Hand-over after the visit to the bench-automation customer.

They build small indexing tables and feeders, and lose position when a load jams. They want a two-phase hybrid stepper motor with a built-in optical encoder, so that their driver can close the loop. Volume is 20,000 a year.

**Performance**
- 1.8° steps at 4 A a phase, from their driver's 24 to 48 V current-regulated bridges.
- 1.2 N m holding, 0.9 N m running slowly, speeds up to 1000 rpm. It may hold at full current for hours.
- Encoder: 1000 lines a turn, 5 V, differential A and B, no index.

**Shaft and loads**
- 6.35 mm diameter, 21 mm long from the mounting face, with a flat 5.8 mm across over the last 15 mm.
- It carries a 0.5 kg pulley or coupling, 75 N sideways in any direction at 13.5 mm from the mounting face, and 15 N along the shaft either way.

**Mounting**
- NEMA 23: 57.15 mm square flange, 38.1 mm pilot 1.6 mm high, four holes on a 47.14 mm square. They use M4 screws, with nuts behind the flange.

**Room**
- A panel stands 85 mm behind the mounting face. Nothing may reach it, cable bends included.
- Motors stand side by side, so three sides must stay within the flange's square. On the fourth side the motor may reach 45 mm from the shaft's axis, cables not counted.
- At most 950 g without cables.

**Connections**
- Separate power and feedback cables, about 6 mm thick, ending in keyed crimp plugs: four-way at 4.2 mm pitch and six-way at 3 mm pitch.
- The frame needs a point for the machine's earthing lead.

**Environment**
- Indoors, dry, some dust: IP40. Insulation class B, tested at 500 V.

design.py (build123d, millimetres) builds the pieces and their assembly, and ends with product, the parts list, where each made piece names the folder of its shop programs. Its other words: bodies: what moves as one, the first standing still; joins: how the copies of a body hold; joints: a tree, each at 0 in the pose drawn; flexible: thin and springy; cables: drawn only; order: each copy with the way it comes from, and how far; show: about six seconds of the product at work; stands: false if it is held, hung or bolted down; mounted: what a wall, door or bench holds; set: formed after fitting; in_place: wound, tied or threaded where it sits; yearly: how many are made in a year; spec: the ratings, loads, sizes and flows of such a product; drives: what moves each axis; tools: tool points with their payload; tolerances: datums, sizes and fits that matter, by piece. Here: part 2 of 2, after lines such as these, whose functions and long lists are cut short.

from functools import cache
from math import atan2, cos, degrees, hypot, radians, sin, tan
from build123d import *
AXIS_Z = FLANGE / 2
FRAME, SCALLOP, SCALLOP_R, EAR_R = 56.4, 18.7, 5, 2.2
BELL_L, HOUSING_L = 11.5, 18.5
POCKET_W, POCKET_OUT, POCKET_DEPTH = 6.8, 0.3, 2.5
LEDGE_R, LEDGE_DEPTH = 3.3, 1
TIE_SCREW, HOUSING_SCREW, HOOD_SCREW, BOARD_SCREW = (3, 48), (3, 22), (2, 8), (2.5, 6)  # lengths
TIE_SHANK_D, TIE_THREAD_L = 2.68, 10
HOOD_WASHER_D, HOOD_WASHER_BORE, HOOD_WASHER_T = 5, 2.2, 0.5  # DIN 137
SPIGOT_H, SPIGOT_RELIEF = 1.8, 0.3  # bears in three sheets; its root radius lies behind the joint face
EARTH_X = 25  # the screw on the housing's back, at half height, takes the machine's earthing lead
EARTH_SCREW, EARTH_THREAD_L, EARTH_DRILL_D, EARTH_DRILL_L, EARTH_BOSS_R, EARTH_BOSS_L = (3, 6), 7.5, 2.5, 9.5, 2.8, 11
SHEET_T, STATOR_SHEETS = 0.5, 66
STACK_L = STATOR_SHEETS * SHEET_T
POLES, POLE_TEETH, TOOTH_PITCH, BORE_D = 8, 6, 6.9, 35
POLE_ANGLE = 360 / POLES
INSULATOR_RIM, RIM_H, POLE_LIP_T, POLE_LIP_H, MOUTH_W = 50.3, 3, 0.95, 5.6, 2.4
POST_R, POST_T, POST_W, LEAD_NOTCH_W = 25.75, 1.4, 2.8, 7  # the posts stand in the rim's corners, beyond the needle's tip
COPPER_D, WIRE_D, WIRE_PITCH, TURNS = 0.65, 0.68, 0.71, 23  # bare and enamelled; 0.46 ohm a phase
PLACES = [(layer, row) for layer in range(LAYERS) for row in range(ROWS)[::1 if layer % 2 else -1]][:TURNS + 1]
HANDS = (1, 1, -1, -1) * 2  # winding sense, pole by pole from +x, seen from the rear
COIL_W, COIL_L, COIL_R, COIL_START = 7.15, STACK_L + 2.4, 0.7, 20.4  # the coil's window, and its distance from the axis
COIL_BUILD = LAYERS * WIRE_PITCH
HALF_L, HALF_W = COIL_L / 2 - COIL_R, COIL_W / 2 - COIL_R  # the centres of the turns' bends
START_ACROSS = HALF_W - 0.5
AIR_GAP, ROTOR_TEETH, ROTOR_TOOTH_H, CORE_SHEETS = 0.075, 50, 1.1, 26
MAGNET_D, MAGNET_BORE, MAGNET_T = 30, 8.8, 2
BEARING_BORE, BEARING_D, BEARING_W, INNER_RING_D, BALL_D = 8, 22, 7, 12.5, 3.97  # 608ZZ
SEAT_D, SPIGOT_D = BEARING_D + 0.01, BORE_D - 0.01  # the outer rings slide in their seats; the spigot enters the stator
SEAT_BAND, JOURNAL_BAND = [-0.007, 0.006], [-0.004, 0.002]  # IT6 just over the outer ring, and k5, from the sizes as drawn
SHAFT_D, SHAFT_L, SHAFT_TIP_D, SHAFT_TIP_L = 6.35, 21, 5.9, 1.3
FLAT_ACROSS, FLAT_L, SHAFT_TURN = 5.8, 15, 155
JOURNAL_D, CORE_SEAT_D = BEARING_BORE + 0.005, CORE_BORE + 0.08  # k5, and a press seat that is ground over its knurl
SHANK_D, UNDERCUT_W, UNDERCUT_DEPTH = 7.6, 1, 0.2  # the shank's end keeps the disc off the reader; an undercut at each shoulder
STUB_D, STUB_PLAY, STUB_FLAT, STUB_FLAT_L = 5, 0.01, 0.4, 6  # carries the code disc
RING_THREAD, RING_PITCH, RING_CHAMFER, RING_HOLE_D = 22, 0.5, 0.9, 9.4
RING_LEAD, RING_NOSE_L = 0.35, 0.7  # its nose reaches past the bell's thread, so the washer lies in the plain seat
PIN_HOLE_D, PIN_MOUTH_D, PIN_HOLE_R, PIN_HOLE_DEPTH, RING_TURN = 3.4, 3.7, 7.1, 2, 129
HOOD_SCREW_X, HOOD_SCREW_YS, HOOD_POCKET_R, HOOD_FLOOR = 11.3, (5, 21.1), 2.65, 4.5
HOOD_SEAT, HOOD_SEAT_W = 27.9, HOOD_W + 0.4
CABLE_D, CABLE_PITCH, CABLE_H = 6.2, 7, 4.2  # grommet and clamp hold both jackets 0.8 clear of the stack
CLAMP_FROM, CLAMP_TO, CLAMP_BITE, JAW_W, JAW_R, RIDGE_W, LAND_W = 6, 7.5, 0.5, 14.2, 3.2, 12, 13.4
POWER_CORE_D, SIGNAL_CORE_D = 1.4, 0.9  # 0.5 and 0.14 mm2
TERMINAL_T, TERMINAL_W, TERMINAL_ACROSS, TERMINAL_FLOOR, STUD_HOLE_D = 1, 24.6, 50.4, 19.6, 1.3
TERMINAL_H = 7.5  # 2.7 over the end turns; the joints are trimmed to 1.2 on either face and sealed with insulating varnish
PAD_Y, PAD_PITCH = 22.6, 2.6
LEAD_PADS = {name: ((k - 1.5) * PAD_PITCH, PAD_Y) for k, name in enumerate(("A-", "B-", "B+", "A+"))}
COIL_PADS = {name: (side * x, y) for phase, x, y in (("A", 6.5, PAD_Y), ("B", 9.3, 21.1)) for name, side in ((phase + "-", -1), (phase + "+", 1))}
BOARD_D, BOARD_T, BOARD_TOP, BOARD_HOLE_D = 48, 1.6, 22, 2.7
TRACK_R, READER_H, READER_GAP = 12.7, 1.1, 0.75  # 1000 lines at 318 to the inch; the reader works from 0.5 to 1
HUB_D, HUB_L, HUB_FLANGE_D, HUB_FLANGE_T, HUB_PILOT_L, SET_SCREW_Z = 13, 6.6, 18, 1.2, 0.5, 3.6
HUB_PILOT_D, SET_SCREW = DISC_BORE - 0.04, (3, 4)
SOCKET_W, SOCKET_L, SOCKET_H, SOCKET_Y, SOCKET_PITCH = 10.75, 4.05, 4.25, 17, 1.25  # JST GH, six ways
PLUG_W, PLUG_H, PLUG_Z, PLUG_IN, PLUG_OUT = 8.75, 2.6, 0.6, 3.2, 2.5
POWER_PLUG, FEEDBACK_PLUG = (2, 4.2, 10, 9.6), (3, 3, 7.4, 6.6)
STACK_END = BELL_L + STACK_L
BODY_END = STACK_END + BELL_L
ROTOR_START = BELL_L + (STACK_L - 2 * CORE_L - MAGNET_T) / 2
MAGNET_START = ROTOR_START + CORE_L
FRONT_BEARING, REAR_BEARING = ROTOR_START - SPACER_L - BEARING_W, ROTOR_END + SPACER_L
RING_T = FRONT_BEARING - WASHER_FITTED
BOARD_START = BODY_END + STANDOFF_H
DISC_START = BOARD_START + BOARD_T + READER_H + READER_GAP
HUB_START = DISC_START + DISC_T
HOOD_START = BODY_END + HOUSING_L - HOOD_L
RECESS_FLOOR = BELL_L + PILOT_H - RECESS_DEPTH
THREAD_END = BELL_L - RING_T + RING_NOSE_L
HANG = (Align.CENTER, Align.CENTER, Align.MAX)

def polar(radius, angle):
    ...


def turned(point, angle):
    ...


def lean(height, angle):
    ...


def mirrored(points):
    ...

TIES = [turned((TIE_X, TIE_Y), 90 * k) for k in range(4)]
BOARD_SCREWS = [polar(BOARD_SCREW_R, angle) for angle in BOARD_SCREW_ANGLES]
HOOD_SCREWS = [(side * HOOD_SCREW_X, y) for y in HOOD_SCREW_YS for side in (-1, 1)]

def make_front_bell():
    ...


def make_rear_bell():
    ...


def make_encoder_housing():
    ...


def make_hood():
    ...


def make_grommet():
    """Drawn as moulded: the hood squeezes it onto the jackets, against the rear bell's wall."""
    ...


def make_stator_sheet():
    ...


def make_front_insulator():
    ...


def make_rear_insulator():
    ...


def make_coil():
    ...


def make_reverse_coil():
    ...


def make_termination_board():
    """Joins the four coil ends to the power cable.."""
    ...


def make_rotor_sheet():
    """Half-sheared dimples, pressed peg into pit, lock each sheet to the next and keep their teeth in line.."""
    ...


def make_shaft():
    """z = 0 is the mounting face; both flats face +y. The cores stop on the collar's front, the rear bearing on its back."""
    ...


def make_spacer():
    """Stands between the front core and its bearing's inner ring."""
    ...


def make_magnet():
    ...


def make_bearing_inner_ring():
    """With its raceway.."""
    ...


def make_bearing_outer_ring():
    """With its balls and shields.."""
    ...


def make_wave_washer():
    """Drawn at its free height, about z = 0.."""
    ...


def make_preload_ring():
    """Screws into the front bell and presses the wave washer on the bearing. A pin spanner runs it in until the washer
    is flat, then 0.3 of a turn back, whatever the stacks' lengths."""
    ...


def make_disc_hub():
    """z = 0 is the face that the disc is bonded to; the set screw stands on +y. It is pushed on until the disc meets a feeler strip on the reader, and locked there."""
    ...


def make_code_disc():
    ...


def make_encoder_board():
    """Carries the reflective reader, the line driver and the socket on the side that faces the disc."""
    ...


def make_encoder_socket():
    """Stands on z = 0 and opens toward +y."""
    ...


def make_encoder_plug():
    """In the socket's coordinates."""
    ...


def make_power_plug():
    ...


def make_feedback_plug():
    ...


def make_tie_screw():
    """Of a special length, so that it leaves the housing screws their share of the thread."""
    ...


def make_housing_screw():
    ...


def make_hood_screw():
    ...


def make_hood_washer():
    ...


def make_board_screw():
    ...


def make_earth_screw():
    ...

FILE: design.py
def make_set_screw():
    """ISO 4026; its top is z = 0."""
    d, length = SET_SCREW
    with BuildPart() as screw:
        Cylinder(d / 2, length, align=HANG)
        chamfer(screw.edges().sort_by(Axis.Z)[0], 0.12 * d)
        with BuildSketch():
            RegularPolygon(d / 4, 6, major_radius=False)
        extrude(amount=-1.2, mode=Mode.SUBTRACT)
    return screw.part


# ---------------------------------------------------------------- assembly


def forward(station, turn=0):
    """The place of a piece whose z points to the shaft end."""
    return Pos(0, station, AXIS_Z) * Rot(90, 0, 0) * Rot(0, 0, turn)


def rearward(station, turn=0):
    """The place of a piece whose z points to the encoder."""
    return forward(station, turn) * Rot(0, 180, 0)


HOOD_PLACE = Pos(0, HOOD_START, AXIS_Z + HOOD_SEAT)
SOCKET_PLACE = rearward(BOARD_START + BOARD_T) * Pos(0, SOCKET_Y)
SET_SCREW_PLACE = rearward(HUB_START, SHAFT_TURN) * Pos(0, STUB_D / 2 - STUB_FLAT + SET_SCREW[1], SET_SCREW_Z) * Rot(-90, 0, 0)
POWER_PLUG_PLACE = Pos(100, -6, 0) * Rot(0, 0, -12)
FEEDBACK_PLUG_PLACE = Pos(94, -47, 0) * Rot(0, 0, -30)
ON_POLE = Location(Plane((COIL_START, 0, 0), x_dir=(0, 0, 1), z_dir=(1, 0, 0)))
COIL_PLACES = {hand: [rearward(BELL_L + STACK_L / 2) * Rot(0, 0, k * POLE_ANGLE) * ON_POLE for k in range(POLES) if HANDS[k] == hand] for hand in (1, -1)}

if __name__ == "__main__":
    stator_sheet, rotor_sheet, coil, reverse_coil = make_stator_sheet(), make_rotor_sheet(), make_coil(), make_reverse_coil()
    inner_ring, outer_ring, hood_washer = make_bearing_inner_ring(), make_bearing_outer_ring(), make_hood_washer()
    tie_screw, housing_screw, hood_screw, board_screw = make_tie_screw(), make_housing_screw(), make_hood_screw(), make_board_screw()
    assembly = Compound(children=[
        forward(BELL_L) * make_front_bell(),  # Front bell-1
        *[forward(BELL_L + (k + 1) * SHEET_T, 90 * (k - 2)) * stator_sheet for k in range(STATOR_SHEETS)],  # Stator sheet
        rearward(STACK_END) * make_rear_bell(),  # Rear bell-1
        rearward(BODY_END) * make_encoder_housing(),  # Encoder housing-1
        HOOD_PLACE * make_hood(),  # Hood-1
        HOOD_PLACE * make_grommet(),  # Grommet-1
        forward(BELL_L) * make_front_insulator(),  # Front insulator-1
        rearward(STACK_END) * make_rear_insulator(),  # Rear insulator-1
        *[place * coil for place in COIL_PLACES[1]],  # Coil
        *[place * reverse_coil for place in COIL_PLACES[-1]],  # Reverse coil
        rearward(STACK_END + TERMINAL_H) * make_termination_board(),  # Termination board-1
        forward(0, SHAFT_TURN) * make_shaft(),  # Shaft-1
        *[forward(MAGNET_START - k * SHEET_T) * rotor_sheet for k in range(CORE_SHEETS)],  # Rotor sheet
        *[rearward(MAGNET_START + MAGNET_T + k * SHEET_T, 180 / ROTOR_TEETH) * rotor_sheet for k in range(CORE_SHEETS)],  # Rotor sheet
        rearward(MAGNET_START) * make_magnet(),  # Magnet-1
        forward(ROTOR_START) * make_spacer(),  # Spacer-1
        *[rearward(station) * inner_ring for station in (FRONT_BEARING, REAR_BEARING)],  # Bearing inner ring
        *[rearward(station) * outer_ring for station in (FRONT_BEARING, REAR_BEARING)],  # Bearing outer ring
        forward((RING_T + FRONT_BEARING) / 2) * make_wave_washer(),  # Wave washer-1
        forward(RING_T, RING_TURN) * make_preload_ring(),  # Preload ring-1
        rearward(BOARD_START) * make_encoder_board(),  # Encoder board-1
        SOCKET_PLACE * make_encoder_socket(),  # Encoder socket-1
        SOCKET_PLACE * make_encoder_plug(),  # Encoder plug-1
        rearward(HUB_START, SHAFT_TURN) * make_disc_hub(),  # Disc hub-1
        rearward(DISC_START) * make_code_disc(),  # Code disc-1
        SET_SCREW_PLACE * make_set_screw(),  # Set screw-1
        *[forward(POCKET_DEPTH) * Pos(*spot) * Rot(0, 0, 20) * tie_screw for spot in TIES],  # Tie screw
        *[rearward(BODY_END + HOUSING_L - LEDGE_DEPTH) * Pos(*spot) * housing_screw for spot in mirrored(TIES)],  # Housing screw
        rearward(BODY_END + HOUSING_L) * Pos(EARTH_X, 0) * make_earth_screw(),  # Earth screw-1
        *[HOOD_PLACE * Pos(*spot, HOOD_FLOOR) * hood_washer for spot in HOOD_SCREWS],  # Hood washer
        *[HOOD_PLACE * Pos(*spot, HOOD_FLOOR + HOOD_WASHER_T) * hood_screw for spot in HOOD_SCREWS],  # Hood screw
        *[rearward(BOARD_START + BOARD_T) * Pos(*spot) * board_screw for spot in BOARD_SCREWS],  # Board screw
        POWER_PLUG_PLACE * make_power_plug(),  # Power plug-1
        FEEDBACK_PLUG_PLACE * make_feedback_plug(),  # Feedback plug-1
    ])


# ---------------------------------------------------------------- wiring


def via(place, point, way):
    """A point of a cable and its direction there, given in the coordinates of a piece at that place."""
    spot = (place * Pos(*point)).position
    heading = ((place * Pos(*(Vector(*point) + Vector(*way)))).position - spot).normalized()
    return ["frame", [round(v, 2) for v in spot], [round(v, 3) for v in heading]]


ON_AXIS, WINDING_END = Pos(0, 0, AXIS_Z), rearward(STACK_END)
JACKET_END, CABLE_Z, STRIPPED = HOOD_START + CLAMP_TO + 2.5, HOOD_SEAT + CABLE_H, 12
POWER_CORES = {"A+": "black", "B+": "red", "B-": "blue", "A-": "green"}
SIGNAL_CORES = {"+5V": "red", "GND": "black", "A+": "blue", "A-": "light blue", "B-": "#ffc890", "B+": "orange"}


def jacket(x, course, plug_place, plug):
    start = [((x, JACKET_END, CABLE_Z), (0, -1, 0)), ((x, HOOD_START, CABLE_Z), (0, -1, 0))]
    end = via(plug_place, (-STRIPPED, 0, plug[1] + 0.5), (1, 0, 0))
    return {"d": CABLE_D, "finish": "black rubber", "through": [*(via(ON_AXIS, *p) for p in start + course), end]}


def plug_cores(colours, d, plug_place, plug):
    """The cores between a jacket's outer end and their crimps."""
    columns, pitch = plug[:2]
    seats = [(column - (columns - 1) / 2, row - 0.5) for column in range(columns) for row in range(2)]
    return [{"d": d, "finish": f"{colour} plastic", "through": [
        via(plug_place, (-STRIPPED, u * (d + 0.3), pitch + 0.5 + v * (d + 0.3)), (1, 0, 0)),
        via(plug_place, (0, u * pitch, pitch + 0.5 + v * pitch), (1, 0, 0))]} for colour, (u, v) in zip(colours.values(), seats)]


def power_core(k, name):
    """From the jacket in a slack half loop, down through the rear bell's slot, into the termination board."""
    x0, z0 = -CABLE_PITCH / 2 + (-0.8, -0.8, 0.8, 0.8)[k], CABLE_Z + (-0.7, 0.8, -0.7, 0.8)[k]
    x1, pad = -LEAD_PADS[name][0], STACK_END + TERMINAL_H + TERMINAL_T
    course = [((x0, JACKET_END, z0), (0, 1, 0)), (((x0 + x1) / 2, JACKET_END + hypot(x1 - x0, z0 - PAD_Y) / 2, (z0 + PAD_Y) / 2), (x1 - x0, 0, PAD_Y - z0)),
              ((x1, JACKET_END, PAD_Y), (0, -1, 0)), ((x1, pad, PAD_Y), (0, -1, 0))]
    return {"d": POWER_CORE_D, "finish": f"{POWER_CORES[name]} plastic", "through": [via(ON_AXIS, *p) for p in course]}


def signal_core(k, name):
    """From the encoder plug up through the housing's notch, and in a slack bow behind the power cores into the jacket."""
    x0, y0, z0 = (k - 2.5) * SOCKET_PITCH, BOARD_START + BOARD_T + PLUG_Z + PLUG_H / 2, SOCKET_Y + SOCKET_L + PLUG_OUT
    x1, z1, bow, rise, bend = CABLE_PITCH / 2 + (k // 2 - 1) * 1.1, CABLE_Z + (0.55, -0.55)[k % 2], (2.7, 1.5)[k % 2], (2.1, 1.3)[k % 2], 3.4
    course = [((x0, y0, z0), (0, 0, 1)), ((x0 + (x1 - x0) / 5, y0 + bow, z1 + rise - bend), (x1 - x0, 0, 12)),
              ((x1 - (x1 - x0) / 3, y0 + bow - bend, z1 + rise), (x1 - x0, -10, 0)), ((x1, JACKET_END, z1), (0, -1, 0))]
    return {"d": SIGNAL_CORE_D, "finish": f"{SIGNAL_CORES[name]} plastic", "through": [via(ON_AXIS, *p) for p in course]}


# The winding's free lengths. A point is (pole angle, out, across, height over the stack), with its direction (out, across, up).
START_ROW, FINISH_ROW = (COIL_START + (row + 0.5) * WIRE_PITCH for _, row in (PLACES[0], PLACES[-1]))
LANE = polar(POST_R + POST_T / 2, POLE_ANGLE / 2)[0] + WIRE_D / 2 + 0.02  # from post to post, over the rim
FIRST_H = (COIL_L - STACK_L + WIRE_PITCH) / 2
TOP_H, LOW_H = FIRST_H + COIL_BUILD - WIRE_PITCH, RIM_H + WIRE_D / 2 + 0.05
FINISH_ACROSS, FINISH_H = COIL_W / 2 + COIL_BUILD - WIRE_PITCH / 2, HALF_L - STACK_L / 2
ONWARD, RISING, FALLING = (0, -1, 0), (0, 0, 1), (0, 0, -1)


def magnet_wire(*course):
    return {"d": WIRE_D, "finish": "copper", "through": [
        via(WINDING_END, (*turned(p[1:3], p[0]), p[3]), (*turned(way[:2], p[0]), way[2])) for p, way in course]}


def hand_at(pole):
    return HANDS[round(pole / POLE_ANGLE) % POLES]


def finish(pole):
    return (pole, FINISH_ROW, hand_at(pole) * FINISH_ACROSS, FINISH_H), RISING


def behind_post(pole, height):
    """Round the post that follows a pole."""
    bend = lean(LANE, POLE_ANGLE / 2) - POST_W / 8
    return [((pole, LANE, -bend, height), ONWARD), ((pole - POLE_ANGLE, LANE, bend, height), ONWARD)]


def lead_out(pole, height=TOP_H):
    """From a coil's finish up out of its slot, over its top if that is on the way, and behind the next post at that height."""
    crown = TOP_H + WIRE_PITCH
    over = [((pole, FINISH_ROW + 0.1, 5.9, 3.7), (0.1, -0.7, 1)), ((pole, FINISH_ROW + 0.7, HALF_W, crown), (0.3, -1, 0.1)), ((pole, 23.3, -HALF_W, crown), (0.4, -1, 0))]
    aside = [((pole, FINISH_ROW + 0.9, -7, height - 0.4), (1, 0, 0.6)), ((pole, 23.8, -7.1, height), (1, -0.4, 0))]
    return [finish(pole), *(over if hand_at(pole) > 0 else aside), ((pole, LANE, -8.5, height), ONWARD), *behind_post(pole, height)]


def passing(pole):
    """Behind the other phase's pole, above the lead that enters there, and down to the rim."""
    return [((pole, LANE, 6, TOP_H), ONWARD), ((pole, LANE, -1, TOP_H - 0.3), (0, -1, -0.15)), ((pole, LANE, -FINISH_ACROSS, LOW_H), ONWARD)]


def lead_in(pole, way=-1):
    """Along the rim, down its notch and into a coil's start; it turns back first where the coil is wound the other way."""
    sense, middle = -hand_at(pole), (LOW_H + FIRST_H) / 2
    ramp = [((pole, LANE, -way * 1.2, middle), (0, way, -0.7))]
    back = [((pole, LANE, way * 1.5, LOW_H - 0.3), (0, way, 0)), ((pole, LANE, way * 2.4, middle), FALLING), ((pole, LANE, way * 1.5, FIRST_H), (0, sense, 0))]
    return [((pole, LANE, -way * LEAD_NOTCH_W / 2, LOW_H), (0, way, 0)), *(ramp if sense == way else back),
            ((pole, LANE - 0.5, sense * 0.6, FIRST_H), (-0.5, sense, 0)), ((pole, START_ROW, sense * START_ACROSS, FIRST_H), (0, sense, 0))]


def pad(name, way):
    return (0, *COIL_PADS[name], TERMINAL_H), way


def crossover(pole, height=TOP_H):
    """From one coil's finish, behind two posts, to the start of the next but one."""
    between = pole - POLE_ANGLE
    return magnet_wire(*lead_out(pole, height), *passing(between), *behind_post(between, LOW_H), *lead_in(between - POLE_ANGLE))


# At the top, the first crossover keeps low and the last lead passes inside the post, clear of the hood screws' tips
PHASE_A = [
    magnet_wire(pad("A+", FALLING), ((90, LANE - 0.7, -5.7, 4.7), (0.7, 0.5, -1)), *lead_in(90, 1)),
    crossover(90, LOW_H), crossover(0), crossover(-90),
    magnet_wire(*lead_out(180), *passing(135)[:2], ((135, LANE - 0.5, -6.4, TOP_H), (-0.6, -1, 0.1)), ((90, 22.6, 8, 5.4), (0, -1, 0.7)), pad("A-", RISING)),
]
PHASE_B = [
    magnet_wire(pad("B+", FALLING), ((45, 22.2, 7.7, 4.6), (0.7, -0.5, -1)), ((45, LANE - 0.6, 6.7, LOW_H), (1, -0.9, 0)), *lead_in(45)),
    *(crossover(pole) for pole in (45, -45, -135)),
    magnet_wire(finish(135), pad("B-", RISING)),
]

POWER_COURSE = [((-2.7, 36.4, 33.3), (0.25, -1, 0.28)), ((7, 22.2, 38.3), (1, -0.72, 0.3)), ((21, 16.7, 39.6), (1, -0.35, -0.12)),
                ((33.5, 12.5, 35.6), (1, -0.35, -0.52)), ((53, 7.7, 21.5), (1, -0.3, -1)), ((66, 2.5, 0), (0.5, -0.2, -1))]
FEEDBACK_COURSE = [((4.2, 37.5, 32.7), (0.24, -1, 0.06)), ((26.3, 3.3, 32.7), (0.85, -1, 0)), ((40.5, -10, 32.4), (1, -1, -0.08)), ((64, -28, 6), (0.4, -0.3, -1))]

STATOR = [f"Stator sheet-{k + 1}" for k in range(STATOR_SHEETS)]
FRONT_CORE = [f"Rotor sheet-{k + 1}" for k in range(CORE_SHEETS)]
REAR_CORE = [f"Rotor sheet-{CORE_SHEETS + k + 1}" for k in range(CORE_SHEETS)]
COILS = [f"{name}-{k + 1}" for name in ("Coil", "Reverse coil") for k in range(POLES // 2)]
FRONT, BACK, UP = [0, -1, 0], [0, 1, 0], [0, 0, 1]
SET_SCREW_WAY = list(SET_SCREW_PLACE.z_axis.direction)


def copies(name, count):
    return [f"{name}-{k + 1}" for k in range(count)]


def put(names, way, travel):
    return {"put": names if isinstance(names, list) else [names], "from": way, "travel": travel}


def stacked(sheets, way):
    return [{"put": [sheets[0]]}, *(put(sheet, way, 3) for sheet in sheets[1:])]


product = {
    "name": "NEMA 23 hybrid stepper motor with optical encoder",
    "yearly": 20000,
    "pieces": {
        # The castings are painted before machining, with the seats of their screws and of the earthing lug masked.
        # On the front bell, turning then bares the mounting face and pilot, the joint face and spigot, and the bearing seat and its thread
        "Front bell": {"folder": "front_bell", "material": "aluminium A380", "finish": "aluminium", "inside": "black paint",
                       "threads": [{"male": False, "d": RING_THREAD, "pitch": RING_PITCH, "from": [0, 0, RECESS_FLOOR], "to": [0, 0, THREAD_END]}]},
        "Rear bell": {"folder": "rear_bell", "material": "aluminium A380", "finish": "black paint"},
        "Encoder housing": {"folder": "encoder_housing", "material": "aluminium A380", "finish": "black paint"},
        "Hood": {"folder": "hood", "material": "aluminium A380", "finish": "black paint"},  # a hot-surface sign is printed on its top
        "Grommet": {"folder": "grommet", "material": "rubber NBR", "finish": "black rubber"},
        # The strip for both kinds of sheet comes with its C5 insulation on both faces; only the stack's outside is painted
        "Stator sheet": {"folder": "stator_sheet", "material": "electrical steel M400-50A", "finish": "black paint"},
        "Rotor sheet": {"folder": "rotor_sheet", "material": "electrical steel M400-50A", "finish": "steel"},
        "Front insulator": {"folder": "front_insulator", "material": "PA6-GF30", "finish": "white plastic"},
        "Rear insulator": {"folder": "rear_insulator", "material": "PA6-GF30", "finish": "white plastic", "set": True},
        "Coil": {"folder": "coil", "material": "copper", "finish": "copper", "flexible": True},
        "Reverse coil": {"folder": "reverse_coil", "material": "copper", "finish": "copper", "flexible": True},
        "Termination board": {"folder": "termination_board", "material": "FR4", "finish": "green plastic"},
        "Encoder board": {"folder": "encoder_board", "material": "FR4", "finish": "green plastic"},
        "Shaft": {"folder": "shaft", "material": "stainless steel 303", "finish": "stainless steel"},
        "Spacer": {"folder": "spacer", "material": "brass C360", "finish": "brass"},
        "Preload ring": {"folder": "preload_ring", "material": "free-cutting steel 11SMnPb30", "finish": "blackened steel",
                         "threads": [{"male": True, "d": RING_THREAD, "pitch": RING_PITCH, "from": [0, 0, RING_T], "to": [0, 0, RING_NOSE_L]}]},
        "Disc hub": {"folder": "disc_hub", "material": "aluminium 6061-T6", "finish": "aluminium"},
        # Tightened to 0.6 N m, about 1 kN each, with threadlocker
        "Tie screw": {"folder": "tie_screw", "material": "cold-heading steel C10C", "finish": "zinc steel",
                      "threads": [{"male": True, "d": TIE_SCREW[0], "pitch": 0.5, "from": [0, 0, TIE_THREAD_L - TIE_SCREW[1]], "to": [0, 0, -TIE_SCREW[1]]}]},
        "Magnet": {"bought": "NdFeB ring magnet N35SH 30 x 8.8 x 2, axial", "finish": "nickel", "material": "NdFeB", "grams": 9.7},
        "Bearing inner ring": {"bought": "BEARING 608"},  # 608ZZ, shielded and greased for life
        "Bearing outer ring": {"bought": "BEARING 608"},
        "Wave washer": {"bought": "bearing preload wave washer 21.5 x 16 x 0.3, 0.9 high, 47 N at 0.45", "finish": "blackened steel", "material": "spring steel", "grams": 0.4, "flexible": True},
        "Code disc": {"bought": f"reflective code disc, 1000 lines at R{TRACK_R}, 30 x 8 x 0.3", "finish": "chrome", "material": "stainless steel 304", "grams": 1.6},
        "Encoder socket": {"bought": "JST GH socket SM06B-GHS-TB, 6 ways, 1 A", "finish": "white plastic", "material": "PA6", "grams": 0.3},
        "Encoder plug": {"bought": "JST GH plug GHR-06V-S, 6 ways, keyed, 1 A", "finish": "white plastic", "material": "PA6", "grams": 0.2},
        "Power plug": {"bought": "Molex Mini-Fit Jr plug, 4 ways, keyed, 9 A", "finish": "white plastic", "material": "PA6", "grams": 2},
        "Feedback plug": {"bought": "Molex Micro-Fit plug, 6 ways, keyed, 5 A", "finish": "black plastic", "material": "PA6", "grams": 1.2},
        # Housing, board and set screws come with a locking patch; 22 is a DIN 7985 length, with the same head
        "Housing screw": {"bought": "ISO7045 M{}x{}".format(*HOUSING_SCREW), "finish": "zinc steel"},
        "Earth screw": {"bought": "ISO7045 M{}x{}".format(*EARTH_SCREW), "finish": "zinc steel"},
        "Hood screw": {"bought": "ISO7045 M{}x{}".format(*HOOD_SCREW), "finish": "blackened steel"},
        "Hood washer": {"bought": f"DIN137 M{HOOD_SCREW[0]}", "finish": "blackened steel"},  # captive on its screw
        "Board screw": {"bought": "ISO7045 M{}x{}".format(*BOARD_SCREW), "finish": "zinc steel"},
        "Set screw": {"bought": "ISO4026 M{}x{}".format(*SET_SCREW), "finish": "blackened steel"},
    },
    "bodies": {
        "frame": ["Front bell-1"],
        "rotor": ["Shaft-1", *FRONT_CORE, *REAR_CORE, "Magnet-1", "Spacer-1", *copies("Bearing inner ring", 2), "Disc hub-1", "Code disc-1", "Set screw-1"],
    },
    "joins": [
        *([a, b, "weld"] for a, b in zip(STATOR, STATOR[1:])),  # four laser seams, in the grooves of the scallops
        # Peg into pit, five to a sheet, so that each core is carried as one
        *([a, b, "press"] for core in (FRONT_CORE, REAR_CORE) for a, b in zip(core, core[1:])),
        # On the knurl; the last sheets lie over the undercut, against the collar, and are held by their dimples
        *([sheet, "Shaft-1", "press"] for sheet in FRONT_CORE + REAR_CORE[:-round(UNDERCUT_W / SHEET_T)]),
        *(["Magnet-1", core[0], "glue"] for core in (FRONT_CORE, REAR_CORE)),
        *([ring_name, "Shaft-1", "press"] for ring_name in copies("Bearing inner ring", 2)),
        # The coils are wound tight round both insulators, which hold them with lip and rim
        ["Rear insulator-1", "Termination board-1", "stake"],
        ["Preload ring-1", "Front bell-1", "glue"],  # threadlocker, wicked in once the preload is set
        ["Code disc-1", "Disc hub-1", "glue"],
        ["Encoder socket-1", "Encoder board-1", "solder"],
        ["Encoder plug-1", "Encoder socket-1", "press"],  # it is held by its own latch
    ],
    "joints": [{"name": "shaft", "type": "hinge", "on": "frame", "moves": "rotor", "at": [0, 0, AXIS_Z], "axis": FRONT}],
    "drives": [{"joint": "shaft", "by": [STATOR[round((MAGNET_START - BELL_L) / SHEET_T) - 1], FRONT_CORE[0]], "rated": 0.9, "peak": 1.2, "speed": 6000, "brake": False}],
    "tools": [{"on": "Shaft-1", "at": [0, FLAT_L / 2 - SHAFT_L, AXIS_Z], "payload_kg": 0.5}],
    # Rails, both from the outside driver, which the machine's stop circuit cuts off:
    #     0.5 mm2, termination board, then four coils in series a phase: A on the upright and level poles, B on the diagonal ones
    #   encoder: 5 V, 0.1 A; feedback plug, +5V and GND cores, encoder plug; reader U1 and line driver U2 return A+, A-, B+ and B-
    #     to the driver's RS-422 inputs on the same cable
    # The motor has no brake, fan or stop button of its own. Jackets and cores are of a 105 C grade.
    # The cores run on through each jacket, and the feedback cable's are twisted pairs in a screen earthed at the driver
    "cables": [
        jacket(-CABLE_PITCH / 2, POWER_COURSE, POWER_PLUG_PLACE, POWER_PLUG),
        jacket(CABLE_PITCH / 2, FEEDBACK_COURSE, FEEDBACK_PLUG_PLACE, FEEDBACK_PLUG),
        *plug_cores(POWER_CORES, POWER_CORE_D, POWER_PLUG_PLACE, POWER_PLUG),
        *plug_cores(SIGNAL_CORES, SIGNAL_CORE_D, FEEDBACK_PLUG_PLACE, FEEDBACK_PLUG),
        *(power_core(k, name) for k, name in enumerate(POWER_CORES)),
        *(signal_core(k, name) for k, name in enumerate(SIGNAL_CORES)),
        *PHASE_A, *PHASE_B,
    ],
    # The stack, and the two cores together, are gauged to length within 0.25, with a sheet more or less as the strip runs.
    # The stack is welded, painted, linished bare on its rear face and honed before its insulators go in. The press holds both cores by their teeth, half a pitch
    # apart; they are then ground on the shaft's journals, and magnetised in the closed motor. The power cores are soldered into the
    # termination board and trimmed before it is staked; their cable is led out through the window as the stator meets the rear bell.
    # The feedback cable comes with its encoder plug. The grommet goes over both laid cables, and the outer plugs go on last
    "order": [
        {"group": "stator", "steps": [
            *stacked(STATOR, BACK),
            put("Front insulator-1", FRONT, 20), put("Rear insulator-1", BACK, 20),
            {"put": COILS, "in_place": "wound"},
            put("Termination board-1", BACK, 5)]},
        {"group": "front core", "steps": stacked(FRONT_CORE, FRONT)},
        {"group": "rear core", "steps": stacked(REAR_CORE, BACK)},
        {"group": "rotor", "steps": [
            {"put": ["Shaft-1"]},
            put("@rear core", FRONT, 68), put("Magnet-1", FRONT, 55), put("@front core", FRONT, 52), put("Spacer-1", FRONT, 38),
            put(["Bearing inner ring-1", "Bearing outer ring-1"], FRONT, 36), put(["Bearing inner ring-2", "Bearing outer ring-2"], BACK, 28)]},
        {"group": "front end", "steps": [{"put": ["Front bell-1"]}, put("Preload ring-1", FRONT, 8), put("Wave washer-1", BACK, 12)]},
        {"group": "encoder board", "steps": [{"put": ["Encoder board-1"]}, put("Encoder socket-1", BACK, 5)]},
        {"group": "code wheel", "steps": [{"put": ["Disc hub-1"]}, put("Code disc-1", FRONT, 5)]},
        {"put": ["Rear bell-1"]},
        put("@stator", FRONT, 15), put("@rotor", FRONT, 70), put("@front end", FRONT, 38),
        put(copies("Tie screw", 4), FRONT, 55),
        put("@encoder board", BACK, 15), put(copies("Board screw", 3), BACK, 12),
        put("@code wheel", BACK, 12), put("Set screw-1", SET_SCREW_WAY, 8),
        put("Encoder plug-1", UP, 12),
        put("Encoder housing-1", BACK, 20), put(copies("Housing screw", 4), BACK, 28), put("Earth screw-1", BACK, 10),
        put("Grommet-1", UP, 10), put("Hood-1", UP, 15), put(copies("Hood washer", 4), UP, 12), put(copies("Hood screw", 4), UP, 20),
        put(["Power plug-1", "Feedback plug-1"], UP, 15),
    ],
    "show": [*({"move": {"shaft": angle}, "seconds": 0.7} for angle in (90, 180, 270)),
             {"move": {"shaft": 990}, "seconds": 2.2, "steady": True}, {"move": {"shaft": 0}, "seconds": 1.8}],
    # Both bells' spigots register in the honed stator bore, and so keep the bearing seats in line; each is turned in one chucking with its seat
    "tolerances": {
        **{bell: {"datums": [[FRAME / 2 - 1, 0, 0], [0, 0, BEARING_W / 2]],
                  "features": [{"at": [SPIGOT_D / 2, 0, -SPIGOT_H / 2], "size": "js6", "position": 0.02},
                               {"at": [0, 0, BEARING_W / 2], "d": SEAT_D, "size": SEAT_BAND}]} for bell in ("Front bell", "Rear bell")},
        "Stator sheet": {"features": [{"at": [0, 0, SHEET_T / 2], "d": BORE_D, "size": "H6"}]},
        "Shaft": {"features": [{"at": [JOURNAL_D / 2, 0, -station - BEARING_W / 2], "size": JOURNAL_BAND} for station in (FRONT_BEARING, REAR_BEARING)]},
    },
    "stands": False,
    "mounted": ["Front bell-1"],
    "spec": {
        "grams": 820,
        "mates": [["Front bell-1", "NEMA 23"]],
        "volts": 48, "watts": 14, "ip": 40,
        "loads": [
            {"on": "Shaft-1", "newtons": 75, "way": [0, 0, -1], "at": [0, FLAT_L / 2 - SHAFT_L, AXIS_Z]},
            {"on": "Shaft-1", "newtons": 15, "way": FRONT, "at": [0, -SHAFT_L, AXIS_Z]},
            {"joint": "shaft", "newton_metres": 1.2},
        ],
    },
}
